Hello,

We are a small planetary-science institute. Before we ask for money for a full-size walking rover, we need a one-third-scale prototype that really walks, looks round and takes samples. Our field team will use it in a dry sand hall and show it at open days. We need one this year, and no more are planned.

It has six legs, a camera mast, a sampling arm and a deck of solar cells. The full-size deck stands 1.8 m up, so this one stands at 0.6 m. With the arm folded it must stand inside a square of 1.2 m and be no taller than 1.2 m. Two people lift it, so please keep it under 32 kg.

It should walk 1.5 m a minute on level ground, step over 75 mm stones and keep 200 mm clear under the body. The mast cameras should sit at least 0.9 m up and turn 150° to either side. The arm carries 0.3 kg at full stretch and must touch the ground ahead of the front feet. Its tool takes our biochip cartridge, 20 mm in diameter and 22 mm long. Another 0.7 kg of instruments rides on the deck.

Power is 24 V. We expect 120 W on average and want two hours on a charge, with at least 45 W from the cells in full sun.

Visitors will stand close. We need a stop button and a stop by radio that cut all the motors while the computers run on. With the motors dead, the rover must not sink and the arm must not drop.

The full-size deck will have folding wings. Ours should show their hinges, latches and stays, but needn't fold.

We can spend about 60,000 euros on parts and workshop time. Our own technicians will repair it, so a failed drive should come off without stripping the body.

Regards,
The field team

---

**Half the rover on one leg**

The legs decide most of this machine, so I start there. Six legs walk as two tripods, and each tripod has a middle leg alone on its side. That leg carries nearly half the weight. At the 32 kg limit the rover weighs 314 N, so I size every leg for 157 N at the sole.

The 1.2 m square limits the reach. The middle hips sit 232 mm from the centreline, which leaves 368 mm. A sprawling leg would use all of it, but each extra 100 mm adds 16 N m at the hip. I choose a short thigh and an upright shin instead. The foot stands 271 mm from an upright hip post and 237 mm from the lift pivot, so the lift joint needs 157 N × 0.237 m = 37 N m.

A rotary gearmotor on each lift and knee joint would need that torque and a brake as well, twelve times over. A linear actuator between post and thigh has a 120 mm lever, so it needs only 310 N. With the thigh fully down, the lever shrinks to 84 mm while the foot comes in to 188 mm, which makes 350 N. The knee is worst with the thigh fully down and the shin swung as far out as its stroke allows: 157 N × 155 mm / 49 mm, or about 500 N. One actuator rated at 500 N, with a peak of 800 N, therefore just serves both joints. Twelve equal units also save set-ups in the workshop.

A ball screw would waste less power but would run back under load. A Tr10 x 2 screw has a lead angle of 4°, and its friction angle in an acetal nut is about 7°, so it holds by itself. Pushing 500 N takes 500 N × 4.5 mm × tan 11° = 0.44 N m. A 25 W motor with a 19:1 gearhead gives 0.45 N m at 420 rpm, or 14 mm/s. That leaves nothing for losses in gears and bearing, and the friction is a guess, so the 500 N has to be measured on a first actuator.

The motor lies beside the screw, driven through two equal 36-tooth gears. In line, its 97 mm would stretch the closed length from 222 to 319 mm, and in the stance the lift pins are only 276 mm apart. The stroke is 104 mm. From the stance the lift actuator can shorten by 54 mm, which raises the foot 85 mm with the shin upright.

The thrust goes into a double-row angular-contact bearing. Rubber rings cushion both ends of the stroke, an O-ring wipes sand off the rod, and a potentiometer beside the tube reads the length. Every pivot of thigh, shin and actuators is an 8 mm stainless pin in two flanged PTFE-lined bushes.

**Turning the leg**

The whole leg swings on its post, a 22 mm aluminium tube in two polymer bushes 274 mm apart. In the stance the leg's tipping moment, 157 N × 0.271 m = 43 N m, loads each bush with 155 N. A foot stretched out to 430 mm makes that 250 N, which is still little. A loaded rubber sole that scrubs at a friction of 0.5 asks for 21 N m. A 700:1 gearmotor gives 4.9 N m on an 18-tooth pinion, and a 96-tooth sector turns that into about 26 N m at 7°/s. Gravity doesn't load this axis, so it has no brake. The teeth are induction-hardened steel.

**A body of sheet and a deck that weighs little**

Six turned columns tie a 2 mm floor plate to the milled hip housings, and a 2 mm top plate closes those housings. The walls are 0.6 mm folded sheet. A body milled from solid would cost far more and carry nothing extra, because the leg loads run through brackets, columns and housings, which the two plates tie together. For one unit I allow no tooling. Metal is mostly sawn, laser-cut, folded, turned, milled or hobbed, and the curved head and camera pods are printed in nylon.

The deck is 832 by 820 mm, to make room for the cells. Two 0.3 mm skins on 5 mm of rigid foam weigh about 1.1 kg. A solid aluminium sheet of the same stiffness would be 3.7 mm thick and weigh 5.8 kg. Screws clamp on aluminium inserts, since foam would crush. The show hinges, latches and stays are bonded on.

**An arm that must touch the ground**

The shoulder stands 630 mm up at the deck's front edge, and the links are 212, 326 and 104 mm. With the upper arm at the lower end of its range, 77° below level, and the rest hanging plumb, the tip reaches down 207 + 430 = 637 mm. It lands about 100 mm ahead of the front feet. A notch in the deck lets the upper arm swing down.

At full stretch the 0.3 kg load needs 1.9 N m at the shoulder. The arm itself, by my estimate 0.8 kg centred 0.3 m out, adds 2.4 N m. The gearmotor gives 6 N m and has a power-off brake. The elbow needs only about 2 N m, but takes the same unit to save a type. The wrist needs roughly 0.35 N m and has 0.5.

On a 6 mm shaft, the shoulder's 8 N m peak means 2.7 kN at the surface, too much for a set screw. Shoulder and elbow hubs therefore clamp a steel jaw onto the shaft's flat. The wrist keeps a set screw.

The mast is a 35 mm tube that turns on two ball bearings, with its cables inside. They are connected with the paired cameras looking ahead, so that they twist by 170° at most. Pan and tilt have 0.5 N m each, and neither lifts much.

**Power, cables and the stop**

A 24 V, 12.5 Ah battery is strapped to the floor. Eight equal drive boards stand in a cage, one for each leg and one each for mast and arm. A leg draws at most 2 + 2 + 0.65 A, inside its 5 A fuse. The stop button and the radio's relay drop a contactor that feeds only the drive boards' motor supply. A converter ahead of it keeps computer and encoders alive.

Each leg actuator has one cable with a plug at its gear case, and a free loop for the leg's movement. All wiring between equipment box and body passes one connector under the deck.

**Putting it together**

The floor gets its equipment first, then brackets, columns and side walls. Posts and swing drives follow, then thigh, knee actuator, shin and lift actuator on each leg. The deck is built aside with mast, arm, box and pods, and is screwed to the hip housings. The end walls go on last and come off first for service. A failed leg actuator needs one plug and two pins undone.

**Against the email**

The model that follows still lacks four things asked for below: mounts that let the swing motors out from beneath, plugs at the arm and mast motors, fixings for the deck instruments, and posts and a belt for open days. Its release waits for the mounts, plugs and fixings, and the first open day for the posts and belt.

- Size: met. It is 1.06 m wide with the thighs level, about 0.97 m long with the legs swung back, and 1.06 m tall.
- Deck height: met, 600 mm to the top of the cells.
- Clearance: met under the body. The floor is 281 mm up; the lowest cable loop leaves about 223 mm. Outside the body, the knee actuators' motors hang down to about 165 mm.
- Stones: met, 85 mm of foot lift.
- Pace: to be tested. 7°/s at 271 mm gives 33 mm/s against 25, but the pauses in which the feet change over take up much of that margin.
- Mass: to be tested. The budget is 25 kg, but my tally of pieces is nearer 28.8 kg.
- Camera height: met, 1.03 m.
- Camera turn: met by the paired cameras, which turn 170° to either side of straight ahead. The base's stop pin stands on the left, which puts their gap of 20° behind. Opposite the mast's stop arm as drawn, it would put the gap from 25° to 45° to the right. The wide camera looks a quarter turn to the left of the pair, so its own gap lies from 80° to 100° to the right. If the 150° is meant for it too, that is a miss, and it would have to face the pair's way; the institute must tell us.
- Arm load: met on torque, 4.3 of 6 N m, with the arm's own weight still an estimate.
- Ground reach: met with only 7 mm to spare. Lowering the body on its legs gives more.
- Cartridge: met, in a 20.1 mm seat. A nylon-tipped set screw holds it, since a bonded one would take a workshop to change. Its lead unplugs on the tool carrier and slides out with it through a slot open to the seat's mouth; a closed 4 mm hole would be too small for the plug.
- Deck instruments: met on weight, since the 0.7 kg is inside the load used for the legs; missed on fixing. The box's lid needs clinch nuts, for which the institute must send us the hole pattern of the instruments' feet.
- Two hours: to be tested, as the 120 W is an estimate. At that draw the 12.5 Ah pack's 300 Wh lasts two and a half hours, and still two at 80% of its capacity. A 10 Ah pack would give exactly two, with nothing for an ageing battery.
- Cells: to be tested, rated at 54 W.
- Stop: met by the contactor.
- Holding: met for the legs by the self-locking screws, and for shoulder and elbow by their brakes. The wrist has no brake; whether its 560:1 gearhead holds 0.35 N m is to be tested.
- Dry sand: to be tested. Rods have wipers, but the walls have gaps at the hips, and only film covers their cable slots.
- Deck fittings: met; they are fixed.
- Repair: met for the leg actuators, missed for the swing drives. These sit under the deck, which must come off first. Each needs a mount that unscrews from below and lets its pinion pass; room beside the column and reach to the middle pair have to be worked out. Not shown for the arm and mast drives: they unscrew above the deck, but their leads have no plug at the motor yet, and each needs one.
- Price: not costed. Parts and workshop hours have to be priced against the 60,000 euros before anything is ordered. The repeated actuator, sheet body, printed covers and lack of tooling serve it.

Two other weaknesses remain. Swing, pan, tilt and wrist must creep to their stops after every switch-on to find their position. A foot's touch is read only from its lift motor's current, and screw friction blurs that; a trial on one leg must show whether it is enough, or the foot needs a switch. A sole that comes down on a visitor's foot can press with up to 157 N, and stays there when the motors are cut, so the rover needs posts and a belt for open days. They stand at least 2 m from its middle wherever it walks. The arm reaches 1.01 m from there and the feet less, which leaves 0.99 m for a visitor's outstretched hand.

design.py (build123d, millimetres) builds the pieces and their assembly, and ends with product, the parts list, where each made piece names the folder of its shop programs. Its other words: bodies: what moves as one, the first standing still; joins: how the copies of a body hold; joints: a tree, each at 0 in the pose drawn; stops: copies that meet at the end of a range; loops: pins that close a linkage; couples: gears, screws, belts and cables; cables: drawn only; order: each copy with the way it comes from, and how far; show: about six seconds of the product at work; carries: the load of its use; yearly: how many are made in a year; spec: the ratings, loads, sizes and flows of such a product; drives: what moves each axis; tools: tool points with their payload; balances: it walks, flies, swims or balances. Part 1 of 5:

FILE: design.py
"""Six-legged Mars rover, one-third scale: 18 leg axes, a camera mast and a sampling arm."""

from math import acos, atan2, cos, degrees, hypot, radians, sin, tan

from build123d import *


# ---------------------------------------------------------------- sizes: shop practice
LEAD = 0.4  # lead-in chamfer of bores, spigots and shaft ends
EDGE_BREAK, THIN_BREAK = 0.3, 0.2  # chamfer on the rims of sheets that are too large to tumble; on sheet under 1 mm
SLIP = 0.04  # clearance of a located fit, off the shaft
PRESS, BUSH_PRESS = 0.02, 0.04  # seats of bearings and dowels are so much under size, journals half that over; a bush is over size, and is drawn with its bore as fitted
BOND, TUBE_BOND = 0.1, 0.3  # clearance of a bonded seat, off the shaft; in the bore of a drawn tube
SHEET_GAP, PRINT_GAP = 0.5, 0.4  # round folded sheet, and in a printed hole
CLINCH_HOLE, INSERT_HOLE = 4.2, 4  # M3 self-clinching nut, M3 heat-set insert
FINE = 1  # pitch of all fine threads
PITCH = {2: 0.4, 2.5: 0.45, 3: 0.5, 4: 0.7, 5: 0.8, 6: 1}  # ISO metric coarse
CLEAR = {2: 2.4, 2.5: 2.9, 3: 3.4, 4: 4.5, 5: 5.5, 6: 6.6}  # ISO 273 medium
TAP_DEPTH = {3: 8, 4: 12, 6: 18.5}  # blind holes
BACKLASH = 0.1
SEAM = (1, 0.5)  # width and depth of a seam in a cover

# ---------------------------------------------------------------- sizes: body
DECK_Z = 600
FLOOR_Z, FLOOR_T = 281, 2
TOP_Z, TOP_T, TOP_RING, TOP_SPINE = 591, 2, 16, 64  # top plate
TOP_WINDOW, SPINE_WINDOWS, HIP_WINDOW_AT = 44, (-225, -165, -50, 110, 165, 220), 13  # lightening holes, which the deck closes
HIP_X, HIP_Y, HIP_MID_Y = 295, 170, 232
BODY_X, BODY_Y, BODY_MID_Y = 272, 147, 202
PANEL_T, FOIL_T, PANEL_BEND, PANEL_FLANGE = 0.6, 0.2, 1, 14
PANEL_NOTCH_TOP, PANEL_NOTCH_LOW = (46, 16), (24, 22)  # room for hip housing and hip bracket
PANEL_TAB, PANEL_TAB_AT, PANEL_SCREW_IN, PANEL_SCREW_AT = 36, 50, 9, 75  # two tabs fold out under the top plate
PANEL_GLAND_IN, PANEL_GLAND_Z, PANEL_SLOT = 62, 566, 4.6  # cables drop into their holes from the top edge
CHAFE_STRIP, CHAFE_WALL, CHAFE_AT = (75, 16, 2), 3, (55, 406)  # on the far front wall, behind the middle leg's cable loop
GLAND_HOLE = 12  # passes the plug of a knee's cable; a split grommet then grips the cable
COLUMN_AT, COLUMN_D, COLUMN_SPIGOT = 84, 12, (9, 4)  # inboard of the post
# Each hip: x, y, the way from the post into the body, and the way that its leg points when square.
HIPS = [(-HIP_X, -HIP_Y, 45, -90), (0, -HIP_MID_Y, 90, -90), (HIP_X, -HIP_Y, 135, -90), (HIP_X, HIP_Y, -135, 90), (0, HIP_MID_Y, -90, 90), (-HIP_X, HIP_Y, -45, 90)]

# ---------------------------------------------------------------- sizes: hip (x into the body)
POST_D, POST_BORE, POST_TOP, POST_FLATS = 22, 17, 590, 20
POST_BUSH_D, POST_BUSH_L, POST_FLANGE_D, POST_FLANGE_T = 25, 14, 32, 1.5  # flanged polymer bush
BRACKET_Z, BRACKET_T, BRACKET_W, BRACKET_SCREW_AT = FLOOR_Z + FLOOR_T, 15, 32, 50
BRACKET_POCKET = (23, 36, 15, 11)  # from below: ends, width and depth
HOUSING_T, HOUSING_FLOOR, HOUSING_HUB_D, HOUSING_HUB_L = 15, 4, 36, 18
HOUSING_EAR, HOUSING_FAN = (10, 55), 65  # the sector meets the ends of its room at 32 degrees, and homes there
POST_FLOAT = 0.2  # between each yoke and its bush
SWING_RANGE = 30
SECTOR_TEETH, PINION_TEETH, SECTOR_T, SECTOR_HALF, SECTOR_HUB_D = 96, 18, 8, 37.5, 30  # module 1
SECTOR_WINDOW = (31, 19, 24)  # middle radius, width and half angle
SWING_CENTRES = (SECTOR_TEETH + PINION_TEETH) / 2
SECTOR_Z = TOP_Z - HOUSING_T + HOUSING_FLOOR + 0.5
STEADY_D, STEADY_T, STEADY_BORE, JOURNAL_FILLET = 37, 2, 10, 0.5  # carries the outer end of the pinion
# Gearmotors: diameter, length, pilot diameter and height, shaft diameter and length, screw, screw circle, number of screws.
SWING_MOTOR = (32, 105, 16, 1.5, 6, 14, 3, 26, 4)
LEG_MOTOR = (26, 97, 14, 1.5, 6, 16, 3, 20, 3)
ARM_MOTOR = (26, 100, 10, 1.5, 6, 20, 2.5, 19, 3)
SMALL_MOTOR = (16, 58, 7, 1, 3, 24, 2, 11, 2)
WRIST_MOTOR = (16, 58, 7, 1, 3, 15, 2, 11, 2)
PAN_MOTOR = (16, 42, 7, 1, 3, 16, 2, 12, 2)
GEARHEAD_L = {SWING_MOTOR: 50, LEG_MOTOR: 33, ARM_MOTOR: 46, SMALL_MOTOR: 32, WRIST_MOTOR: 32, PAN_MOTOR: 20}
SHAFT_FLAT = 0.5

# ---------------------------------------------------------------- sizes: leg (x out from the post, z up)
LIFT_ANCHOR, KNEE_ANCHOR, HIP_PIVOT = (30, 507), (28, 294), (34, 342)
YOKE_D, UPPER_YOKE_Z, LOWER_YOKE_TOP, YOKE_PIN_D = 30, 496, 356, 5
LOWER_YOKE_Z = BRACKET_Z + BRACKET_T + POST_FLANGE_T + POST_FLOAT
UPPER_YOKE_TOP = TOP_Z - HOUSING_T - HOUSING_HUB_L - POST_FLANGE_T - POST_FLOAT
YOKE_PIN_Z = (320, 535)
PIN_D, PIN_HEAD_D, PIN_HEAD_T, PIN_THREAD_L, PIN_RELIEF = 8, 13, 4.5, 9, 1.5
PIN_NIP = 0.1  # the nut draws the ears in by so much before it seats on the pin's shoulder, so that the pin stands still in them
BUSH_D, EYE_R, EYE_W, FORK_W, EAR_R, KNEE_LUG_W = 10, 9, 13, 28, 10, 18
EYE_BUSH_L, HIP_BUSH_L, BUSH_FLANGE = 4.5, 6.5, (15, 1)  # each pivot has two flanged bushes, whose rounded flanges lead it into its fork
FORK_GAP, KNEE_GAP, ROOT_GAP = (width + 2 * BUSH_FLANGE[1] + 0.2 for width in (EYE_W, KNEE_LUG_W, FORK_W))
ROOT_W, ROOT_BAR, ROOT_END = 46, (13, 22), 42
THIGH_D, THIGH_BORE, THIGH_FROM, THIGH_TO, THIGH_BLOCK_H = 20, 17, 22, 188, 24
KNEE, LIFT_PIN, FORK_BLOCK = (211, 23), (195, 54), (168, 196)  # along and above the thigh's tube
KNEE_ROOM, KNEE_SCOOP, KNEE_OPEN = (198, 43), (210, 42, 5.5), 76  # the knee's lug turns in front of and under this corner; its collar dips into the scoop when the shin stands so far out from the thigh
THIGH_PIN_D, THIGH_PIN_IN = 3, 10
THIGH_PIN_HOLE, YOKE_PIN_HOLE = THIGH_PIN_D - PRESS, YOKE_PIN_D - PRESS
THIGH_SLOPE = 21
SHIN_D, SHIN_BORE, SHIN_OUT = 22, 19, 32  # the shin stands SHIN_OUT beyond the knee
KNEE_COLLAR_D, KNEE_COLLAR_TOP, KNEE_COLLAR_H, KNEE_COLLAR_CAP = 29, 10, 30, 4
COLLAR_DROP, COLLAR_H, COLLAR_W, COLLAR_FRONT, COLLAR_BACK, SLIT = 152, 24, 40, 20, 16, 2.8
COLLAR_SCREW_AT, COLLAR_SCREW_SEAT = SHIN_OUT + 15, 11
COLLAR_FORK_END, COLLAR_PIN_L = SHIN_OUT - COLLAR_BACK + 1.5, 6  # a pin from inside the fork sets the collar's height and turn
FOOT_D, FOOT_H, FOOT_THREAD, FOOT_SPIGOT, SOLE_D, SOLE_T, SOLE_SUNK = 36, 12, 20, 10, 32, 6, 1
KNEE_HEIGHT = HIP_PIVOT[1] - KNEE[0] * sin(radians(THIGH_SLOPE)) + KNEE[1] * cos(radians(THIGH_SLOPE))
SHIN_TOP = KNEE_COLLAR_TOP - KNEE_COLLAR_CAP
SHIN_L = round(KNEE_HEIGHT + SHIN_TOP - FOOT_H - SOLE_T + SOLE_SUNK, 1)
STANCE = [(-25, 0), (5, 14), (0, 0), (-6, 0), (-7, 0), (10, 0)]  # swing and lift of each leg as it stands
# Each leg: the wall and grommet that take its lift cable, and the sides of the lift and knee actuators on which their cables leave.
LEG_CABLES = [(5, 1, 1, 1), (1, -1, -1, -1), (2, -1, -1, -1), (2, 1, 1, 1), (4, -1, -1, -1), (5, -1, -1, -1)]
# Both cables take a turn beside their gear case, which leaves 30 mm or more to spare between plug and grip in every pose, the swing's stops included.
LOOP_OUT = 72  # from the leg's plane; then the corners of each turn: out from the post, from the leg's plane, above the floor
LIFT_LOOP, MIDDLE_LOOP = [(76, LOOP_OUT, 556), (48, 36, 556), (24, 38, 508)], (2, 68, 508)  # the middle legs' grips are nearer, and their turn goes on
KNEE_LOOP = [(26, LOOP_OUT, 280), (8, 36, 280), (-8, 36, 226)]

# ---------------------------------------------------------------- sizes: linear actuator (z from the rear pin, x toward the motor)
CLOSED, STROKE = 222, 104  # pin to pin
GEAR_TEETH, GEAR_Z, GEAR_HUB_D, GEAR_HUB_L, GEAR_W, GEAR_NOSE_D = 36, 19.5, 14, 6, 5, 11  # module 1
MOTOR_OFFSET = GEAR_TEETH
CASE_R, COVER_Z, COVER_WALL, GEAR_ROOM_R = 21, 13, 3, 19.5
CASE_Z, CASE_REGISTER, CASE_FLANGE, CASE_TOP, TUBE_BOSS_R, MOTOR_BOSS_R = 32, 1, 4, 54, 17.5, 19.5
CASE_SCREWS = [(MOTOR_OFFSET / 2, 16.5), (MOTOR_OFFSET / 2, -16.5)]
MOTOR_FACE, PORT_Z, PORT_D, GROMMET_D = 35, 41.5, 8, 7  # an M8 x 1 port on each side: the drive's socket and the sensor's gland
PORT_FACE, PORT_WALL, PORT_BOSS = 26, 4, (12, 30, 48)  # each port has a boss with a flat face: its width, the slope of its flanks and its top
PORT_ROOM = (18, 9)  # diameter and height of the pocket behind each port, where the leads turn along the motor
PORT_ROOM_AT = PORT_FACE - PORT_WALL - PORT_ROOM[0] / 2
SOCKET_NOSE, SOCKET_TAIL, PLUG, GLAND_L, RIBBON_T = (3, 10), (5.5, 3), (10, 24), 10, 1.4
LEAD_PLUG = (15, 12, 6)  # joins the socket's pigtail to motor and sensor, under the barrel's cap; one more on the tool frees the cartridge's lead
THRUST_BEARING, THRUST_Z, DISC_T = (8, 22, 11), 33, 2  # 30/8 double-row angular contact
TUBE_D, TUBE_BORE, TUBE_END, SOCKET_L = 28, 24, 194, 8
TUBE_Z = THRUST_Z + THRUST_BEARING[2] + DISC_T
GUIDE_D, GUIDE_L, GUIDE_THREAD = 30, 8, 25
ROD_D, ROD_BORE, ROD_THREAD = 20, 16, 17
EYE_NECK, EYE_COLLAR, TAB_T = 14, 2, 3
EYE_HOLLOW, FOOT_HOLLOW, PLUG_HOLLOW = (12, 10), (14, 13), (12, 11)  # diameter and depth of the lightening holes
SCREW_D, SCREW_LEAD, SCREW_COLLAR_D, SCREW_TIP_L, TIP_GUIDE_L = 10, 2, 12, 15, 7.5  # Tr10 x 2, right-hand
SCREW_FLANKS, CREST_GAP, INSERT_TIP = 30, 0.25, 0.6  # screw and nut are both single-pointed with full-form inserts to ISO 2904
FLANK_PLAY = 0.35  # off the screw's pitch diameter of 9: 8c in 8H, with 0.09 of end play
NUT_BORE, NUT_ROOT = SCREW_D - SCREW_LEAD, SCREW_D + 2 * CREST_GAP
SCREW_ROOT = NUT_BORE - 2 * CREST_GAP - FLANK_PLAY
SCREW_RELIEF, NUT_MOUTH = (7, 4), 11  # the thread runs out into a groove, so that the nut is free to squeeze the rear buffer
BUFFER_CORD, NUT_FLANGE, NUT_SPIGOT = (3, 2), 8, 10
NUT_PIN_D, NUT_PIN_L, NUT_PIN_AT, NUT_PIN_HOLES = 2, 4, 5.5, 6  # the rod is screwed home, eased back to the next hole (0.17 at most) and pinned
NUT_PIN_WAYS = [90 + 360 * k / NUT_PIN_HOLES for k in range(NUT_PIN_HOLES)]
NUT_PIN_HOLE, NUT_PIN_DEEP = NUT_PIN_D + 0.05, 1.8  # blind, so that neither drill nor pin reaches the thread
NUT_Z, NUT_L, SCREW_RUN_OUT = TUBE_Z + BUFFER_CORD[0], NUT_FLANGE + NUT_SPIGOT, TUBE_Z + SCREW_RELIEF[1] - SCREW_LEAD // 2
ROD_L = CLOSED - EYE_NECK - EYE_COLLAR - TAB_T - NUT_Z - NUT_FLANGE
SCREW_END = NUT_Z + NUT_L + STROKE + BUFFER_CORD[1]
BARREL_D, BARREL_BORE, BARREL_END, BARREL_SPIGOT, BARREL_GROOVES = 35, 32, 124, 6, (60, 66)  # 3 mm all round the motor for the flat leads
BARREL_SOCKET = 5
CAP_L, CAP_THREAD, CAP_BORE = 18, 33, 30
SENSOR_OFFSET, SENSOR_D, SENSOR_L, SENSOR_ROD_D, CLAMP_T, CLAMP_WALL = 28, 13, 132, 4, 8, 2.5
CLAMP_SCREW_AT = 18
KNEE_SENSOR_TURN = 60  # the knee's sensor lies so far round its tube, and passes beside the thigh

# ---------------------------------------------------------------- sizes: deck
DECK_TIP, DECK_NOTCH, DECK_MID_Y = (416, 329), (388, 178), 410
SKIN_T, CORE_T, CELL_T = 0.3, 5, 1.4
DECK_UNDER = TOP_Z + TOP_T
SKIN_TOP = DECK_UNDER + CORE_T + 2 * SKIN_T
DECK_INSERT, POD_INSERT = (CLEAR[5], 12), (CLEAR[3], 8)  # bore and diameter; the screws clamp on these
CELL_PITCH, CELL_CORNER, CELL_GAP = 38, 5.5, 1.2
SEAM_MID_Y, SEAM_SLOPE, SEAM_GAP = 268, 11.6, 2  # the seams between the centre and the four wings
SEAM_SLOTS, SEAM_SLOT_W = [(25, 97), (268, 355)], 5  # along the rear seams
ROD_Z, DECK_ROD_D = DECK_Z + 6.5, 5
LATCH_ROD, LATCH_SLEEVE_AT, LATCH_SLEEVE = (90, 400), 335, (12, 36)
STAY_X, STAY_ROD, TRIM_X, TRIM_ROD = 120, (56, 232), -208, (90, 212)
HINGE_BAR_AT, HINGE_BAR, KNUCKLE_AT, KNUCKLE, HINGE_DRUM = 88, (10, 56), 292, (16, 40), (14, 34)  # along the front seams
WING_STOP_Y = 226

# ---------------------------------------------------------------- sizes: inside the body
BATTERY, BATTERY_X, STRAP_W, STRAP_T, STRAP_FOOT = (94, 135, 70), -135, 30, 1, 16
BOARD, BOARD_PITCH, BOARDS, CAGE_X, CAGE_WALL, CAGE_SLOT = (96, 72, 1.6), 22, 8, 20, 5, 2.5
BOARD_SOCKETS = {"power": -36, "bus": -25.5, "swing": -11, "lift": 6.5, "knee": 24, "brake": 36.5}  # along the upper edge
CAGE_L, CAGE_FOOT, KEEPER_T = BOARDS * BOARD_PITCH, 2.5, 3
# Units with a flange at each end: x, y, turn, length, width, height.
COMPUTER, CONVERTER, CONTACTOR, FUSE_BOX = (175, 0, 90, 100, 76, 28), (-135, -115, 0, 58, 36, 20), (-135, 115, 0, 44, 36, 40), (-215, 0, 90, 80, 36, 28)
RADIO, UNIT_EAR = (-105, 38, 0, 70, 44, 16), 6
FLOOR_GLAND = (88, 30)  # from the post
WING_LEAD, CENTRE_LEAD, SHOULDER_LEAD, LEAD_HOLE = (205, 262), (-330, 0), (372, -122), GROMMET_D  # where leads pass the deck

# ---------------------------------------------------------------- sizes: equipment box
BOX_X, BOX, BOX_T, BOX_BEND, PILLAR_D = -105, (205, 170, 66), 1, 1, 8
BOX_TOP = SKIN_TOP + BOX[2]
PILLARS = [(BOX_X + sx * (BOX[0] / 2 - 12), sy * (BOX[1] / 2 - 12)) for sx in (-1, 1) for sy in (-1, 1)]
BOX_CABLE_WAY = (-105, -10, 24)
DECK_SOCKET, DECK_THREAD, DECK_PLUG = (30, 5), 23, (27, 42)  # all that runs between box and body passes this connector
WHIP_X, AERIAL_POST, AERIAL_HOLES, AERIAL_HOLE_D, AERIAL_SCREW, WHIP_L = -155, (22, 112), (31, 59, 87), 11, 7.5, 203
WHIP_NUT, WHIP_BALL = (15, 6), (14, 19)  # at the whip's foot: flats and height of its nut, diameter and height of its swivel
AERIAL_PLATE = (60, 2)  # stiffens the lid under the post
STUB_AT, STUB_L, STOP_AT, SUN_SENSOR_AT, GPS_AT = (-52, 12), 85, (-36, -38), (-122, 12), (-178, 52)
PANEL_PART_D, SWITCH_X, SOCKET_Y, WALL_PART_Z = 16, -34, -52, 631  # M16 x 1 panel parts
DISH_D, DISH_T, DISH_AT, DISH_TILT, DISH_SEAM = 64, 22, (-132, -102, 741), 20, (6, 8)
DISH_LEAD_AT, DISH_LEAD = 21, (-152, -62)  # where its lead leaves the dish and enters the box
STAND_FOOT, STAND_KNUCKLE, STAND_W, STAND_SCREW_Z = (-112, 634), (-129, 688), 28, (634, 650)
STAND_KNUCKLE_R, STAND_RIBS, STAND_RIB = 14, (-6, 0, 6), (2, 18, 1)  # across the knuckle's face: width, length and height

# ---------------------------------------------------------------- sizes: stereo pods
POD_AT, POD_TURN, POD_WALL, POD_CAP_T, POD_EYE = (-157, 412, 562), 16, 2, 5, 43
POD_ROWS = [(-63, 44, 17), (-35, 51, 23), (0, 54, 25), (35, 51, 23), (63, 44, 17)]  # x, depth, top
POD_BELLY, POD_SCREWS, CAMERA = -21, [(-8, 62), (22, 72)], (17, 22)

# ---------------------------------------------------------------- sizes: mast
MAST_X, MAST_PLATE, PLATE_T, MAST_SCREWS = 48, (-1, 135, 48), 2, [(sx * 16, sy * 16) for sx in (-1, 1) for sy in (-1, 1)]
BASE_Z, BASE_D, DRUM_Z, BASE_DRUM_D, BASE_TOP, BASE_GROOVES, LID_T = SKIN_TOP + PLATE_T, 58, 627, 76, 656, (634, 646), 3
CUP_D, LID_SPIGOT, PAN_BEARING, PAN_FLOOR = 72, 5.5, (20, 32, 7), 630
LEDGE_D, LEDGE_Z, LID_SCREW_R, LID_SCREW_WAYS = 60, 640, 33, (60, 180, 300)
STOP_PIN_D, STOP_PIN_R, STOP_PIN_Z, STOP_PIN_DEEP = 4, 25, 633.5, 6  # two pins meet when the paired cameras look 171 degrees to either side
PAN_AHEAD, PAN_RANGE = -90, 170  # the mast's turn when the paired cameras look straight ahead, and its travel to either side
PAN_MODULE, PAN_TEETH, PAN_PINION_TEETH, PAN_GEAR_Z, PAN_GEAR_W, PAN_MOTOR_WAY = 0.8, 54, 16, 644, 6, -90
PAN_CENTRES = PAN_MODULE * (PAN_TEETH + PAN_PINION_TEETH) / 2
MAST_D, MAST_BORE, MAST_Z, MAST_TOP, MAST_SPIGOT, MAST_CABLE_WAY, MAST_BANDS = 35, 32, 660, 997, 22, 14, (778, 895, 974)
HEAD_Z, HEAD_PAN, HEAD_D, HEAD_FRONT, HEAD_WALL, WAIST_D, NECK_D, NECK_BOTTOM = 1030, 55, 54, -84, 2.5, 42, 46, -55
BEZEL_D, BEZEL_L = 59, 9  # round the wide camera's window
HEAD_SEAM_AT, HEAD_VENT, HEAD_VENTS = -64, (2, 9), (-56, -48, -40)  # behind the bezel; width and length of the slots beside the tilt motor, and where they lie
TILT_FACE, LOBE_D, LOBE_END, LOBE_CAP_L, LOBE_CAMERAS, TILT_CABLE_R = -2, 64, 62, 12, (32, 51), 16.5
TILT_RANGE, TILT_LUG_HALF, TILT_LUG_L = 45, 10, 3  # a lug in a groove stops the lobe 2 degrees further on
TILT_BEARING, TILT_HUB_D, TILT_SET_AT, TILT_SET_SCREW = (15, 24, 5), 18, 21, 2.5  # the hub draws out with the lobe, and the motor's screws pass the bearings' bore
NECK_SCREW_Z = -44  # sets the head square on its tube

# ---------------------------------------------------------------- sizes: arm
SHOULDER, UPPER_ARM_L, UPPER_ARM_DIP, FOREARM_L, FOREARM_RISE, TOOL_DIP = (372, -30, 630), 212, 2.5, 326, 36, 32
# Joints, along their axis: the eye, a gap, and the hub. The gearhead lies in a sleeve on the eye; the hub is a cup that turns on this sleeve, and draws off once its clamp or set screw is eased.
JOINT_WEB, JOINT_W, JOINT_GAP, LUG_END, SPIGOT = 3, 16, 0.5, 38, (10, 10)
HUB_START, HUB_FLOOR = JOINT_W + JOINT_GAP, 2 * JOINT_W + JOINT_GAP
SLEEVE_END, HUB_BOSS_Z = HUB_FLOOR - 1, HUB_FLOOR + JOINT_WEB
JOINT_FACE, LUG_PIN_AT = SLEEVE_END - JOINT_WEB, LUG_END - SPIGOT[1] / 2
ARM_JOINT, SMALL_JOINT = (38, (30, 32, 28), ARM_MOTOR, 4), (27, (20, 22, 15), WRIST_MOTOR, 2.5)  # eye; sleeve, bush and boss; motor; clamp or set screw
ARM_HUB_TOP, WRIST_HUB_TOP = (JOINT_FACE + motor[5] for motor in (ARM_MOTOR, WRIST_MOTOR))  # each boss ends with its shaft
JOINT_SET_AT = (HUB_BOSS_Z + WRIST_HUB_TOP) / 2
# Shoulder and elbow have a split boss. Two M4 screws at 3.5 N m draw its steel jaw onto the shaft's flat with 10 kN: 250 MPa there, 105 in the hub's bore, and no play to 13 N m.
JAW_L, JAW_GAP, JAW_SCREW_AT, JAW_SEAT, JAW_SPOT_D = 12, 1, 7, 7.5, 7.5
JAW_FACE, JAW_Z = ARM_MOTOR[4] / 2 - SHAFT_FLAT, ARM_HUB_TOP - JAW_L / 2
ARM_CAN_L, SMALL_CAN_L = ARM_MOTOR[1] - JOINT_FACE + 4, PAN_MOTOR[1] + 4
CAN_RECESS, CAN_VENT, CAN_VENTS = (21, 0.8), (2, 4, 24), (-5, 0, 5)  # in the large can's end; width and ends of the small can's slots, and where they lie
# Each joint: the way that its hub points in the eye as it stands, its range, and how far beyond each end the hub's lug meets a stop pin.
SHOULDER_TURN, ELBOW_TURN, WRIST_TURN = (180 - UPPER_ARM_DIP, (0, 260), (0, 2)), (FOREARM_RISE - UPPER_ARM_DIP, (0, 140), (2, 2)), (180 - FOREARM_RISE - TOOL_DIP, (-75, 110), (2, 2))
LUG_STOP_AT, STOP_EAR_R = 21, 4.5
ARM_NOTCH = (364, -15, 17)  # the upper arm swings down through the deck's edge
HUB_MIDDLE = 1.5 * JOINT_W + JOINT_GAP
ARM_D, ARM_BORE, ARM_STEM_L, ARM_COLLAR, ARM_PLUG, ARM_CABLE_AT, ARM_CABLE_WAY = 25, 22, 4, 2, 12, 24, GROMMET_D
ARM_TUBE_AT = LUG_END + ARM_STEM_L + ARM_COLLAR
ARM_BANDS = (46, 139, 226, 280)
TRAY, TRAY_T, TRAY_LIP, STAND_FOOT_X, CABLE_POST = (137, 386, 48), 1.5, (180, 352, 11), (-32, 14), (374, 32, 18, 34)
SHOULDER_SCREWS = (-24, 6)
PROBE_D, PROBE_END, CHIP_HEAD, IMAGER, IMAGER_AT, IMAGER_SEAMS = 13, 74, (30, 20), (30, 28, 28), -32, (12, 19)
PROBE_RING, PROBE_NECK_D = (17, 12, 16), 11  # diameter and ends of the ring; the neck runs on from it to the head
LEDGE_W, LEDGE_T, IMAGER_SCREWS, LAMP_SEAT = 9, 5, (-9, 5), (2, 12.8, 4)
CHIP_SLOT, CHIP_SCREW_AT, CHIP_PLUG_AT = (4, 11), 14, 31  # width and start of the slot for the cartridge's lead; its set screw, along the housing; its plug, along the tool


# ================================================================ features
def cut_corners(points):
    """The outline through points; a third number breaks that corner by so much."""
    out = []
    for before, (x, y, *size), after in zip(points[-1:] + points[:-1], points, points[1:] + points[:1]):
        for near in (before, after) if size else ():
            share = size[0] / hypot(near[0] - x, near[1] - y)
            out.append((x + (near[0] - x) * share, y + (near[1] - y) * share))
        out += [] if size else [(x, y)]
    return out


class Turned(BasePartObject):
    """A body of revolution about z, from its outline: (diameter, z) or (diameter, z, chamfer)."""

    def __init__(self, *outline, mode=Mode.ADD):
        corners = cut_corners([(d / 2, *rest) for d, *rest in outline])
        section = Face(Wire.make_polygon([(r, 0, z) for r, z in corners]))
        super().__init__(Solid.revolve(section, 360, Axis.Z), mode=mode)


class Bore(Turned):
    """A hole down from z = 0 with a lead-in; through: one at its far end too; point: it ends in the drill's cone."""

    def __init__(self, d, depth, lead=LEAD, through=False, point=False):
        mouth = [(d + 2 * lead, 0), (d, -lead)] if lead else [(d, 0)]
        end = [(d, lead - depth), (d + 2 * lead, -depth)] if through and lead else [(d, -depth)]
        super().__init__((0, 0), *mouth, *end, (0, -depth - 0.3 * d * point), mode=Mode.SUBTRACT)


class Tapped(Turned):
    """A blind tapped hole down from z = 0, drilled three pitches deeper than its thread."""

    def __init__(self, size):
        depth = TAP_DEPTH[size]
        core, drilled = round(size - PITCH[size], 2), depth + 3 * PITCH[size]
        super().__init__((0, 0), (size, 0), (size, -depth), (core, -depth), (core, -drilled), (0, -drilled - 0.3 * core), mode=Mode.SUBTRACT)


class Sunk(Turned):
    """A clearance hole down from z = 0, countersunk for an ISO 10642 head."""

    def __init__(self, size, depth):
        head, hole = 2.24 * size + 0.2, CLEAR[size]
        super().__init__((0, 0), (head, 0), (hole, (hole - head) / 2), (hole, -depth), (0, -depth), mode=Mode.SUBTRACT)


class Wrap(BaseSketchObject):
    """What a band stretched round the circles (x, y, radius) encloses; they are listed anticlockwise."""

    def __init__(self, *circles, mode=Mode.ADD):
        ways = [atan2(b[1] - a[1], b[0] - a[0]) - acos((a[2] - b[2]) / hypot(b[0] - a[0], b[1] - a[1])) for a, b in zip(circles, circles[1:] + circles[:1])]
        rim = lambda c, way: (c[0] + c[2] * cos(way), c[1] + c[2] * sin(way))
        edges = []
        for k, circle in enumerate(circles):
            arrive, leave = ways[k - 1], ways[k]
            sweep = radians(degrees(leave - arrive) % 360)
            edges.append(Edge.make_three_point_arc(rim(circle, arrive), rim(circle, arrive + sweep / 2), rim(circle, leave)))
            edges.append(Edge.make_line(rim(circle, leave), rim(circles[(k + 1) % len(circles)], leave)))
        super().__init__(Face(Wire(edges)), mode=mode)


class Teeth(BaseSketchObject):
    """The outline of a 20 degree involute spur gear, with a tooth on +x."""

    def __init__(self, module, count, mode=Mode.ADD):
        pitch = module * count / 2
        base, tip, root = pitch * cos(radians(20)), pitch + module, pitch - 1.25 * module
        involute = lambda r: degrees(tan(acos(min(base / r, 1))) - acos(min(base / r, 1)))
        half = lambda r: 90 / count - degrees(BACKLASH * module / 2 / pitch) + involute(pitch) - involute(r)
        start, edges = max(base, root), []
        for k in range(count):
            middle = 360 * k / count
            for side in (-1, 1):
                edges.append(Edge.make_three_point_arc(*(polar(r, middle + side * half(r)) for r in (start, pitch, tip))))
                if start > root:
                    edges.append(Edge.make_line(*(polar(r, middle + side * half(start)) for r in (root, start))))
            edges.append(Edge.make_three_point_arc(*(polar(tip, middle + side * half(tip)) for side in (-1, 0, 1))))
            edges.append(Edge.make_line(polar(root, middle + half(start)), polar(root, middle + 360 / count - half(start))))
        face = Face(Wire.combine(edges)[0])
        super().__init__(face if face.normal_at().Z > 0 else -face, mode=mode)


class Flatted(BaseSketchObject):
    """The hole for a motor's shaft, with the flat that way."""

    def __init__(self, d, way=0, mode=Mode.ADD):
        with BuildSketch(mode=Mode.PRIVATE) as hole:
            Circle(d / 2)
            with Locations((d / 2 - SHAFT_FLAT + 0.01, 0)):
                Rectangle(d, d, align=(Align.MIN, Align.CENTER), mode=Mode.SUBTRACT)
        super().__init__(hole.sketch, rotation=way, mode=mode)


def polar(radius, angle):
    return radius * cos(radians(angle)), radius * sin(radians(angle))


def facing(at, way):
    """The place at a point whose z looks that way."""
    return Plane(origin=at, z_dir=way).location


def motor_holes(motor):
    *_, circle, count = motor
    return [polar(circle / 2, 180 / count + 360 * k / count) for k in range(count)]


def pin_hole(at, d, width):
    """A hole along y through a piece that is width wide, with a lead-in at both ends."""
    with Locations(facing((at[0], width / 2, at[1]), (0, 1, 0))):
        Bore(d, width, through=True)


def slab(low, high, mode=Mode.ADD):
    """A block between two corners."""
    with Locations(low):
        Box(*(b - a for a, b in zip(low, high)), align=Align.MIN, mode=mode)


def seam_ring(d, start, end):
    """A shallow groove round a barrel on z."""
    Turned((d - 2 * SEAM[1], start), (d + 1, start), (d + 1, end), (d - 2 * SEAM[1], end), mode=Mode.SUBTRACT)


def trapezoid_thread(root, crest, start, end):
    """Cuts the right-hand groove of screw or nut about z, turn by turn; its middle leaves +x at start."""
    depth = 1.1 * (crest - root) / 2
    flank = [(root / 2, INSERT_TIP / 2), (root / 2 + depth, INSERT_TIP / 2 + abs(depth) * tan(radians(SCREW_FLANKS / 2)))]
    with BuildPart() as turn:
        with BuildLine():
            Helix(SCREW_LEAD, SCREW_LEAD, root / 2)
        with BuildSketch(Plane.XZ):
            Polygon(*flank, *((r, -z) for r, z in reversed(flank)), align=None)
        sweep(is_frenet=True)
    with Locations(*((0, 0, z) for z in range(start, end, SCREW_LEAD))):
        add(turn.part, mode=Mode.SUBTRACT)


def ring_sector(radius, width, way, half):
    """Part of a ring, half degrees to each side of a way."""
    with BuildSketch() as sector:
        Circle(radius + width / 2)
        Circle(radius - width / 2, mode=Mode.SUBTRACT)
        Polygon((0, 0), *(polar(3 * radius, way + side * half) for side in (-1, 0, 1)), align=None, mode=Mode.INTERSECT)
    return sector.sketch


def with_port_bosses(outline):
    """An outline of the gear case, with a terminal boss blended into each side."""
    width, slope, _ = PORT_BOSS
    flank = [(width / 2, PORT_FACE), (width / 2 + (PORT_FACE - PORT_ROOM_AT) * tan(radians(slope)), PORT_ROOM_AT)]
    half = [(x, -y) for x, y in flank] + flank[::-1]
    with BuildSketch() as plan:
        add(outline)
        with Locations((MOTOR_OFFSET, 0)):
            Polygon(*half, *((-x, -y) for x, y in half), align=None)
        on_flank = lambda v: abs(abs(v.X - MOTOR_OFFSET) - width / 2 - (PORT_FACE - abs(v.Y)) * tan(radians(slope))) < 0.01
        fillet([v for v in plan.vertices() if on_flank(v) and abs(v.Y) < PORT_FACE - 1], 5.5)
    return plan.sketch


def figure_eight(r_tube, r_motor, waist):
    """Two circles on the axes of screw and motor, blended at the waist."""
    with BuildSketch() as eight:
        Circle(r_tube)
        with Locations((MOTOR_OFFSET, 0)):
            Circle(r_motor)
        fillet([v for v in eight.vertices() if abs(v.Y) > 1 and 0 < v.X < MOTOR_OFFSET], waist)
    return eight.sketch


# ================================================================ standard parts
def make_cap_screw(size, length):  # ISO 4762
    head, key = {2: (3.8, 1.5), 2.5: (4.5, 2), 3: (5.5, 2.5), 4: (7, 3), 5: (8.5, 4), 6: (10, 5)}[size]
    with BuildPart() as screw:
        Turned((0, size), (head, size), (head, 0), (size, 0), (size, -length), (0, -length))
        with BuildSketch(Plane.XY.offset(size)):
            RegularPolygon(key / 2, 6, major_radius=False)
        extrude(amount=-size / 2, mode=Mode.SUBTRACT)
    return screw.part


def make_button_screw(size, length):  # ISO 7380
    head, high, key = 1.9 * size, 0.55 * size, {3: 2, 4: 2.5, 5: 3, 6: 4}[size]
    with BuildPart() as screw:
        Turned((0, high), (0.45 * head, high), (0.9 * head, 0.4 * high), (head, 0.15 * high), (head, 0), (size, 0), (size, -length), (0, -length))
        with BuildSketch(Plane.XY.offset(high)):
            RegularPolygon(key / 2, 6, major_radius=False)
        extrude(amount=-0.6 * high, mode=Mode.SUBTRACT)
    return screw.part


def make_sunk_screw(size, length):  # ISO 10642
    with BuildPart() as screw:
        Turned((0, 0), (2.24 * size, 0), (size, -0.62 * size), (size, -length), (0, -length))
    return screw.part


def make_tapping_screw(size, length):  # ISO 7049
    with BuildPart() as screw:
        Turned((0, 0.75 * size), (1.9 * size, 0.75 * size, 0.4 * size), (1.9 * size, 0), (size, 0), (size, -length), (0, -length))
    return screw.part


def make_set_screw(size, length):  # ISO 4026
    with BuildPart() as screw:
        Turned((0, 0), (size, 0), (size, -length, 0.12 * size), (0, -length))
    return screw.part


def make_nut(size, flats, high):
    with BuildPart() as nut:
        with BuildSketch():
            RegularPolygon(flats / 2, 6, major_radius=False)
            Circle(size / 2, mode=Mode.SUBTRACT)
        extrude(amount=high)
    return nut.part


def make_dowel(d, length):  # ISO 2338
    with BuildPart() as dowel:
        Turned((0, 0), (d, 0, 0.1 * d), (d, length, 0.1 * d), (0, length))
    return dowel.part


def make_sleeve(bore, d, length):
    with BuildPart() as sleeve:
        Turned((bore, 0), (d, 0), (d, length), (bore, length))
    return sleeve.part


def make_inner_ring(bore, d, width):
    return make_sleeve(bore, bore + 0.32 * (d - bore), width)


def make_outer_ring(bore, d, width):
    seal, ring = bore + 0.36 * (d - bore), d - 0.32 * (d - bore)
    with BuildPart() as outer:
        Turned((ring, 0), (d, 0), (d, width), (ring, width), (ring, width - 0.3), (seal, width - 0.3), (seal, 0.3), (ring, 0.3))
    return outer.part


def make_o_ring(bore, cord):
    with BuildPart() as ring:
        Torus((bore + cord) / 2, cord / 2)
    return ring.part


def make_flanged_bush(bore, d, length, flange, thick):
    with BuildPart() as bush:
        Turned((bore, thick, 0.3), (flange, thick, thick / 2), (flange, 0), (d + BUSH_PRESS, 0), (d + BUSH_PRESS, -length, 0.3), (bore, -length))
    return bush.part


def make_plain_bush(bore, d, length):
    with BuildPart() as bush:
        Turned((bore, 0, LEAD), (d + BUSH_PRESS, 0), (d + BUSH_PRESS, length, LEAD), (bore, length))
    return bush.part


def make_flange_nut():  # DIN 6927 M6
    with BuildPart() as nut:
        add(make_nut(6, 10, 7))
        Turned((6, 0), (14.2, 0), (14.2, 1.1), (9.6, 2), (6, 2))
    return nut.part


def make_clinch_nut():  # M3
    with BuildPart() as nut:
        Turned((3, -0.9), (CLINCH_HOLE, -0.9), (CLINCH_HOLE, 0), (6.3, 0), (6.3, 1.5), (3, 1.5))
    return nut.part


def make_insert():  # M3 x 6, heat-set
    with BuildPart() as insert:
        Turned((3, -6), (INSERT_HOLE, -6), (INSERT_HOLE, 0), (3, 0))
    return insert.part


def make_grommet(bore, hole=GROMMET_D):
    """Its barb opens behind a sheet, and is squeezed in a deeper hole."""
    with BuildPart() as grommet:
        Turned((bore, 4), (hole, 4), (hole + 2, 1.5), (hole + 2, 0), (hole + 0.2, 0), (hole + 0.2, -2), (hole + 0.8, -2), (hole - 0.4, -3), (bore, -3))
    return grommet.part


def make_port_part(high, nose=0, nose_l=0):
    """A socket or gland with an M8 x 1 neck; the wall's face is z = 0."""
    with BuildPart() as part:
        Turned((0, -PORT_WALL), (PORT_D, -PORT_WALL, LEAD), (PORT_D, 0), (0, 0))
        with BuildSketch():
            RegularPolygon(4.5, 6, major_radius=False)
        extrude(amount=high)
        if nose:
            Turned((0, high), (nose, high), (nose, nose_l, LEAD), (0, nose_l))
    return part.part


def make_drive_socket():  # M8, 8 poles, keyed; its pigtail is potted into its back
    d, length = SOCKET_TAIL
    with BuildPart() as socket:
        add(make_port_part(SOCKET_NOSE[0], PORT_D, SOCKET_NOSE[1]))
        Turned((0, -PORT_WALL - length), (d, -PORT_WALL - length, LEAD), (d, -PORT_WALL), (0, -PORT_WALL))
    return socket.part


def make_sensor_gland():
    with BuildPart() as gland:
        add(make_port_part(3, PORT_D, GLAND_L))
        with Locations((0, 0, GLAND_L)):
            Bore(2.6, 2 * GLAND_L, lead=0)
    return gland.part


def make_plug(d, length, thread, deep, tail):
    """A plug whose coupling nut screws onto its socket; its mouth is z = 0."""
    with BuildPart() as plug:
        Turned((0, deep), (thread, deep), (thread, 0), (d, 0, LEAD), (d, deep + 2), (d - 1, deep + 2), (d - 1, 0.7 * length), (tail, length), (0, length))
    return plug.part


def make_deck_socket():  # M23, keyed; its flange lies on the deck
    d, (flange, thick), under = BOX_CABLE_WAY[2] - 2 * BOND, DECK_SOCKET, TOP_Z - SKIN_TOP
    with BuildPart() as socket:
        Turned((0, thick), (flange, thick, 1), (flange, 0), (d, 0), (d, under - 1), (DECK_THREAD, under - 1), (DECK_THREAD, under - 9, LEAD), (0, under - 9))
    return socket.part


def make_motor_case(motor):
    """Gearhead, motor and encoder; the face is at z = 0 and the shaft points up."""
    d, length, pilot, proud, shaft, _, screw, *_ = motor
    gearhead, encoder = GEARHEAD_L[motor], 0.88 * length
    with BuildPart() as case:
        Turned((0, -4), (shaft + 0.1, -4), (shaft + 0.1, proud), (pilot - SLIP, proud), (pilot - SLIP, 0), (d, 0), (d, -gearhead), (d - 1, -gearhead), (d - 1, -encoder), (d - 3, -encoder), (d - 3, -length), (0, -length))
        with Locations(*motor_holes(motor)):
            Bore(screw, 2 * screw, lead=0)
    return case.part


def make_motor_shaft(motor):
    _, _, _, proud, d, length, *_ = motor
    with BuildPart() as shaft:
        Turned((0, -3.9), (d - 0.01, -3.9), (d - 0.01, length, 0.3), (0, length))
        slab((d / 2 - SHAFT_FLAT, -d, proud + 1), (d, d, length), Mode.SUBTRACT)
    return shaft.part


def make_sensor_body():
    with BuildPart() as body:
        Turned((0, -SENSOR_L), (SENSOR_D, -SENSOR_L, 1), (SENSOR_D, 0, 0.5), (SENSOR_ROD_D + 0.1, 0), (SENSOR_ROD_D + 0.1, 6 - SENSOR_L), (0, 6 - SENSOR_L))
    return body.part


def make_sensor_rod():
    with BuildPart() as rod:
        Turned((0, -SENSOR_L), (SENSOR_ROD_D, -SENSOR_L), (SENSOR_ROD_D, -5), (8, -5, 0.5), (8, 0), (3, 0), (3, TAB_T + 0.5), (0, TAB_T + 0.5))
    return rod.part


# ================================================================ linear actuator
def make_gear_case():
    bearing_end = THRUST_Z + THRUST_BEARING[2]
    with BuildPart() as case:
        with BuildSketch(mode=Mode.PRIVATE) as flange:
            SlotCenterPoint((MOTOR_OFFSET / 2, 0), (0, 0), 2 * CASE_R)
        bosses = figure_eight(TUBE_BOSS_R, MOTOR_BOSS_R, 5.5)
        for plan, top in ((with_port_bosses(flange.sketch), CASE_Z + CASE_FLANGE), (with_port_bosses(bosses), PORT_BOSS[2]), (bosses, CASE_TOP)):
            extrude(Pos(0, 0, CASE_Z) * plan, amount=top - CASE_Z, dir=(0, 0, 1))
        extrude(Pos(0, 0, CASE_Z) * figure_eight(GEAR_ROOM_R - 0.05, GEAR_ROOM_R - 0.05, 4.05), amount=CASE_REGISTER, dir=(0, 0, -1))  # register
        with Locations((0, 0, CASE_TOP)):  # M28 x 1 for the tube, and the bearing's seat
            Bore(TUBE_D, SOCKET_L + 0.3, lead=0)
            Bore(TUBE_D - FINE, CASE_TOP - bearing_end + 0.2, lead=0)
            Bore(THRUST_BEARING[1] - 4, CASE_TOP, lead=0)
        with Locations((0, 0, bearing_end - 0.2)):
            Bore(THRUST_BEARING[1], THRUST_BEARING[2] - 0.2)
        with Locations((MOTOR_OFFSET, 0, CASE_TOP)):  # M35 x 1 for the barrel, and the motor's seat
            Bore(BARREL_D, BARREL_SOCKET, lead=0)
            Bore(BARREL_D - FINE, BARREL_SOCKET + 1.5, lead=0)
            Bore(BARREL_BORE, CASE_TOP - MOTOR_FACE, lead=0)
        with Locations((MOTOR_OFFSET, 0, MOTOR_FACE)):
            Bore(LEG_MOTOR[2], MOTOR_FACE)
        with Locations(*(facing((MOTOR_OFFSET + x, -y, CASE_Z - CASE_REGISTER), (0, 0, -1)) for x, y in motor_holes(LEG_MOTOR))):
            Sunk(LEG_MOTOR[6], MOTOR_FACE - CASE_Z + CASE_REGISTER)
        with Locations(*((x, y, CASE_Z + CASE_FLANGE) for x, y in CASE_SCREWS)):
            Bore(CLEAR[4], CASE_FLANGE, lead=0)
        with Locations(*((MOTOR_OFFSET, side * PORT_ROOM_AT, PORT_Z) for side in (-1, 1))):
            Cylinder(PORT_ROOM[0] / 2, PORT_ROOM[1], mode=Mode.SUBTRACT)
        with Locations(facing((MOTOR_OFFSET, PORT_FACE, PORT_Z), (0, 1, 0))):
            Bore(PORT_D, 2 * PORT_FACE, lead=0)
    return case.part


def make_gear_cover():
    with BuildPart() as cover:
        with BuildSketch(Plane.XY.offset(COVER_Z)):
            SlotCenterPoint((MOTOR_OFFSET / 2, 0), (0, 0), 2 * CASE_R)
        extrude(amount=CASE_Z - COVER_Z)
        extrude(Pos(0, 0, COVER_Z + COVER_WALL) * figure_eight(GEAR_ROOM_R, GEAR_ROOM_R, 4), amount=CASE_Z, dir=(0, 0, 1), mode=Mode.SUBTRACT)
        with BuildSketch(Plane.XZ):
            Circle(EYE_R)
            Rectangle(2 * EYE_R, COVER_Z, align=(Align.CENTER, Align.MIN))
        extrude(amount=EYE_W / 2, both=True)
        pin_hole((0, 0), BUSH_D, EYE_W)
        with Locations(*((x, y, CASE_Z) for x, y in CASE_SCREWS)):
            Tapped(4)
    return cover.part


def make_spur_gear():
    nose = THRUST_Z - GEAR_Z
    with BuildPart() as gear:
        Turned((0, 0), (GEAR_HUB_D, 0, LEAD), (GEAR_HUB_D, GEAR_HUB_L + 1), (GEAR_NOSE_D, GEAR_HUB_L + 1), (GEAR_NOSE_D, nose), (0, nose))
        with BuildSketch(Plane.XY.offset(GEAR_HUB_L)):
            Teeth(1, GEAR_TEETH)
        extrude(amount=GEAR_W)
        with Locations((0, 0, nose)):
            Bore(LEG_MOTOR[4], nose, lead=0.3, through=True)
        with Locations(facing((GEAR_HUB_D / 2, 0, GEAR_HUB_L / 2), (1, 0, 0))):
            Bore(3, GEAR_HUB_D / 2, lead=0)
    return gear.part


def screw_blank():
    seat, journal, collar = LEG_MOTOR[4] - 0.02, THRUST_BEARING[0], THRUST_Z + THRUST_BEARING[2]
    start, tip, (relief, relief_l) = COVER_Z + COVER_WALL + 0.5, SCREW_END + SCREW_TIP_L, SCREW_RELIEF
    with BuildPart() as screw:
        Turned((0, start), (seat, start, 0.5), (seat, THRUST_Z + 0.3), (journal, THRUST_Z + 0.3, 0.3), (journal, collar), (SCREW_COLLAR_D, collar), (SCREW_COLLAR_D, TUBE_Z),
               (relief, TUBE_Z), (relief, TUBE_Z + relief_l), (SCREW_D, TUBE_Z + relief_l), (SCREW_D, SCREW_END, 1), (6, SCREW_END), (6, tip, 0.5), (0, tip))
    return screw.part


def make_lead_screw():
    seat = LEG_MOTOR[4]
    with BuildPart() as screw:
        add(screw_blank())
        trapezoid_thread(SCREW_ROOT, SCREW_D, SCREW_RUN_OUT, SCREW_END + SCREW_LEAD)
        slab((seat / 2 - SHAFT_FLAT, -seat, GEAR_Z + 0.8), (seat, seat, GEAR_Z + GEAR_HUB_L), Mode.SUBTRACT)
    return screw.part


def make_bearing_disc():
    with BuildPart() as disc:
        Turned((SCREW_COLLAR_D + 2, 0.5), (THRUST_BEARING[1] - 4, 0.5), (THRUST_BEARING[1] - 4, 0), (TUBE_D - FINE - 0.2, 0, 0.3), (TUBE_D - FINE - 0.2, DISC_T), (SCREW_COLLAR_D + 2, DISC_T))
    return disc.part


def nut_blank():
    piston, mouth = TUBE_BORE - 0.3, (NUT_MOUTH - NUT_BORE) / 2
    with BuildPart() as nut:
        Turned((NUT_BORE, 0, mouth), (piston, 0, LEAD), (piston, NUT_FLANGE, LEAD), (ROD_THREAD - 1.5, NUT_FLANGE), (ROD_THREAD - 1.5, NUT_FLANGE + 2), (ROD_THREAD, NUT_FLANGE + 2), (ROD_THREAD, NUT_L, 0.6), (NUT_BORE, NUT_L, mouth))
    return nut.part


def make_drive_nut():
    with BuildPart() as nut:
        add(nut_blank())
        trapezoid_thread(NUT_ROOT, NUT_BORE, -SCREW_LEAD, NUT_L + SCREW_LEAD)
        with Locations(*(facing((*polar(ROD_THREAD / 2, way), NUT_FLANGE + NUT_PIN_AT), (*polar(1, way), 0)) for way in NUT_PIN_WAYS)):
            Bore(NUT_PIN_HOLE, NUT_PIN_DEEP, lead=0, point=True)
    return nut.part


def make_tip_guide():
    with BuildPart() as guide:
        Turned((6.1, 0), (ROD_BORE - 0.3, 0, LEAD), (ROD_BORE - 0.3, TIP_GUIDE_L, LEAD), (6.1, TIP_GUIDE_L))
    return guide.part


def make_outer_tube():
    length = TUBE_END - TUBE_Z
    with BuildPart() as tube:
        Turned((TUBE_BORE, 0), (TUBE_D, 0, 0.5), (TUBE_D, length, 0.3), (GUIDE_THREAD, length), (GUIDE_THREAD, length - SOCKET_L - 1), (TUBE_BORE, length - SOCKET_L - 1))
    return tube.part

def make_rod_guide():
    bore, groove, relief = ROD_D + 0.1, ROD_D + 2.5, GUIDE_THREAD - 1.5
    with BuildPart() as guide:
        Turned((bore, -SOCKET_L, LEAD), (GUIDE_THREAD, -SOCKET_L, 0.6), (GUIDE_THREAD, -2), (relief, -2), (relief, 0), (GUIDE_D, 0), (GUIDE_D, GUIDE_L, 1), (bore, GUIDE_L, LEAD),
               (bore, GUIDE_L - 3), (groove, GUIDE_L - 3), (groove, GUIDE_L - 5), (bore, GUIDE_L - 5))  # groove for the wiper
    return guide.part


def make_rod():
    thread = NUT_SPIGOT + 1
    with BuildPart() as rod:
        Turned((ROD_THREAD, 0), (ROD_D, 0, 0.3), (ROD_D, ROD_L, 0.5), (ROD_THREAD, ROD_L), (ROD_THREAD, ROD_L - thread), (ROD_BORE, ROD_L - thread), (ROD_BORE, thread), (ROD_THREAD, thread))
        with Locations(facing((0, ROD_D / 2, NUT_PIN_AT), (0, 1, 0))):
            Bore(NUT_PIN_D - PRESS, ROD_D / 2, lead=0)
    return rod.part


def make_rod_eye():
    shoulder = -EYE_NECK - EYE_COLLAR
    end = shoulder - TAB_T - 9
    with BuildPart() as eye:
        Turned((0, EYE_R), (ROD_D, EYE_R), (ROD_D, shoulder), (ROD_THREAD - 1.5, shoulder), (ROD_THREAD - 1.5, shoulder - 2), (ROD_THREAD, shoulder - 2), (ROD_THREAD, end, 0.6), (0, end))
        with Locations(facing((0, 0, end), (0, 0, -1))):
            Bore(*EYE_HOLLOW, lead=0, point=True)
        with BuildSketch(Plane.XZ):
            Rectangle(2 * ROD_D, EYE_R + 1, align=(Align.CENTER, Align.MIN))
            Circle(ROD_D / 2 - 1, mode=Mode.SUBTRACT)
        extrude(amount=ROD_D, both=True, mode=Mode.SUBTRACT)
        for side in (-1, 1):
            with Locations((0, side * (EYE_W + ROD_D) / 2, 0)):
                Box(2 * ROD_D, ROD_D, 2 * EYE_NECK, mode=Mode.SUBTRACT)
        pin_hole((0, 0), BUSH_D, EYE_W)
    return eye.part


def make_sensor_tab():
    with BuildPart() as tab:
        with BuildSketch():
            Wrap((0, 0, ROD_D / 2 + 1.7), (-SENSOR_OFFSET, 0, 4.5))
            Circle(ROD_THREAD / 2 + 0.1, mode=Mode.SUBTRACT)
        extrude(amount=TAB_T)
        with Locations((-SENSOR_OFFSET, 0, TAB_T)):
            Bore(3, TAB_T, lead=0)
    return tab.part


def make_sensor_clamp():
    width = SENSOR_D + 2 * CLAMP_WALL
    with BuildPart() as clamp:
        with BuildSketch() as outline:
            Circle(TUBE_D / 2 + 2)
            SlotCenterPoint((-SENSOR_OFFSET / 2, 0), (0, 0), width)
            fillet([v for v in outline.vertices() if -SENSOR_OFFSET + 1 < v.X < -1], 2.1)
            with Locations((-SENSOR_OFFSET / 2, 0)):
                Rectangle(SENSOR_OFFSET, SLIT, mode=Mode.SUBTRACT)
        extrude(amount=CLAMP_T)
        for x, d in ((0, TUBE_D), (-SENSOR_OFFSET, SENSOR_D)):
            with Locations((x, 0, CLAMP_T)):
                Bore(d, CLAMP_T, through=True)
        with Locations(facing((-CLAMP_SCREW_AT, width / 2, CLAMP_T / 2), (0, 1, 0))):
            Bore(CLEAR[3], width / 2, lead=0)
            Bore(3, width, lead=0)
    return clamp.part


def make_motor_barrel():
    length = BARREL_END - CASE_TOP
    with BuildPart() as barrel:
        Turned((BARREL_BORE, -BARREL_SOCKET), (BARREL_D, -BARREL_SOCKET, 0.5), (BARREL_D, length), (CAP_THREAD, length), (CAP_THREAD, length - BARREL_SPIGOT - 1), (BARREL_BORE, length - BARREL_SPIGOT - 1))
        for z in BARREL_GROOVES:
            with Locations((0, 0, z - CASE_TOP)):
                Turned((BARREL_D - 1, 0), (BARREL_D, 0), (BARREL_D, 2), (BARREL_D - 1, 2), mode=Mode.SUBTRACT)
    return barrel.part


def make_barrel_cap():
    relief = CAP_THREAD - 1.3
    with BuildPart() as cap:
        Turned((0, CAP_L), (BARREL_D, CAP_L, 1.5), (BARREL_D, 0), (relief, 0), (relief, -2), (CAP_THREAD, -2), (CAP_THREAD, -BARREL_SPIGOT, LEAD), (CAP_BORE, -BARREL_SPIGOT), (CAP_BORE, CAP_L - 1.5), (0, CAP_L - 1.5))
    return cap.part


# ================================================================ hip and leg
def make_hip_bracket():
    with BuildPart() as bracket:
        with BuildSketch():
            Wrap((0, 0, BRACKET_W / 2), (COLUMN_AT, 0, COLUMN_D / 2 + 2))
        extrude(amount=BRACKET_T)
        start, end, width, deep = BRACKET_POCKET
        with BuildSketch():
            SlotCenterPoint(((start + end) / 2, 0), (start, 0), width)
        extrude(amount=deep, mode=Mode.SUBTRACT)
        with Locations((0, 0, BRACKET_T)):
            Bore(POST_BUSH_D, BRACKET_T, through=True)
        with Locations((BRACKET_SCREW_AT, 0, BRACKET_T)):
            Bore(6, BRACKET_T, lead=0)
        with Locations((COLUMN_AT, 0, BRACKET_T)):
            Bore(COLUMN_SPIGOT[0], COLUMN_SPIGOT[1] + 0.5)
            Bore(CLEAR[6], BRACKET_T, lead=0)
    return bracket.part


def make_column():
    length, spigot, proud = TOP_Z - HOUSING_T - BRACKET_Z - BRACKET_T, COLUMN_SPIGOT[0] - SLIP, COLUMN_SPIGOT[1]
    with BuildPart() as column:
        Turned((0, -proud), (spigot, -proud, LEAD), (spigot, 0), (COLUMN_D, 0), (COLUMN_D, length), (spigot, length), (spigot, length + proud, LEAD), (0, length + proud))
        with Locations((0, 0, length + proud), facing((0, 0, -proud), (0, 0, -1))):
            Tapped(6)
    return column.part


def make_hip_housing():
    """Open at the top, z = 0, where the top plate closes it."""
    sweep, hub, (ear_x, ear_y) = SECTOR_TEETH / 2 + 3.5, SECTOR_HUB_D / 2 + 1.5, HOUSING_EAR
    corner_x, corner_y = polar(sweep - 5.5, HOUSING_FAN)
    with BuildPart() as housing:
        with BuildSketch():
            Wrap((0, 0, HOUSING_HUB_D / 2 + 2), (ear_x, -ear_y, 6), (COLUMN_AT, 0, 9), (ear_x, ear_y, 6))
        extrude(amount=-HOUSING_T)
        with Locations((0, 0, -HOUSING_T)):
            Turned((0, 0), (HOUSING_HUB_D, 0), (HOUSING_HUB_D, -HOUSING_HUB_L), (0, -HOUSING_HUB_L))
        with BuildSketch():  # for the sector's sweep and the pinion
            Wrap((0, 0, hub), (corner_x, -corner_y, 5.5), (corner_x, corner_y, 5.5))
            with BuildSketch():
                Circle(sweep)
                Polygon((0, 0), polar(2 * sweep, -HOUSING_FAN), (2 * sweep, 0), polar(2 * sweep, HOUSING_FAN), align=None, mode=Mode.INTERSECT)
            with Locations((SWING_CENTRES, 0)):
                Circle(SWING_MOTOR[0] / 2 + 1)
        extrude(amount=HOUSING_FLOOR - HOUSING_T, mode=Mode.SUBTRACT)
        with Locations((SWING_CENTRES, 0)):
            Bore(STEADY_D, STEADY_T + 0.1, lead=0)
        with Locations((0, 0, HOUSING_FLOOR - HOUSING_T)):
            Bore(POST_BUSH_D, HOUSING_FLOOR + HOUSING_HUB_L, through=True)
            with Locations((SWING_CENTRES, 0)):
                Bore(SWING_MOTOR[2], HOUSING_FLOOR, through=True)
                with Locations(*motor_holes(SWING_MOTOR)):
                    Sunk(SWING_MOTOR[6], HOUSING_FLOOR)
        with Locations((ear_x, ear_y), (ear_x, -ear_y)):
            Bore(5, HOUSING_T, lead=0)
        with Locations((COLUMN_AT, 0)):
            Bore(11, 6.5, lead=0)
            Bore(CLEAR[6], HOUSING_T, lead=0)
        with Locations(facing((COLUMN_AT, 0, -HOUSING_T), (0, 0, -1))):
            Bore(COLUMN_SPIGOT[0], COLUMN_SPIGOT[1] + 0.5)
    return housing.part
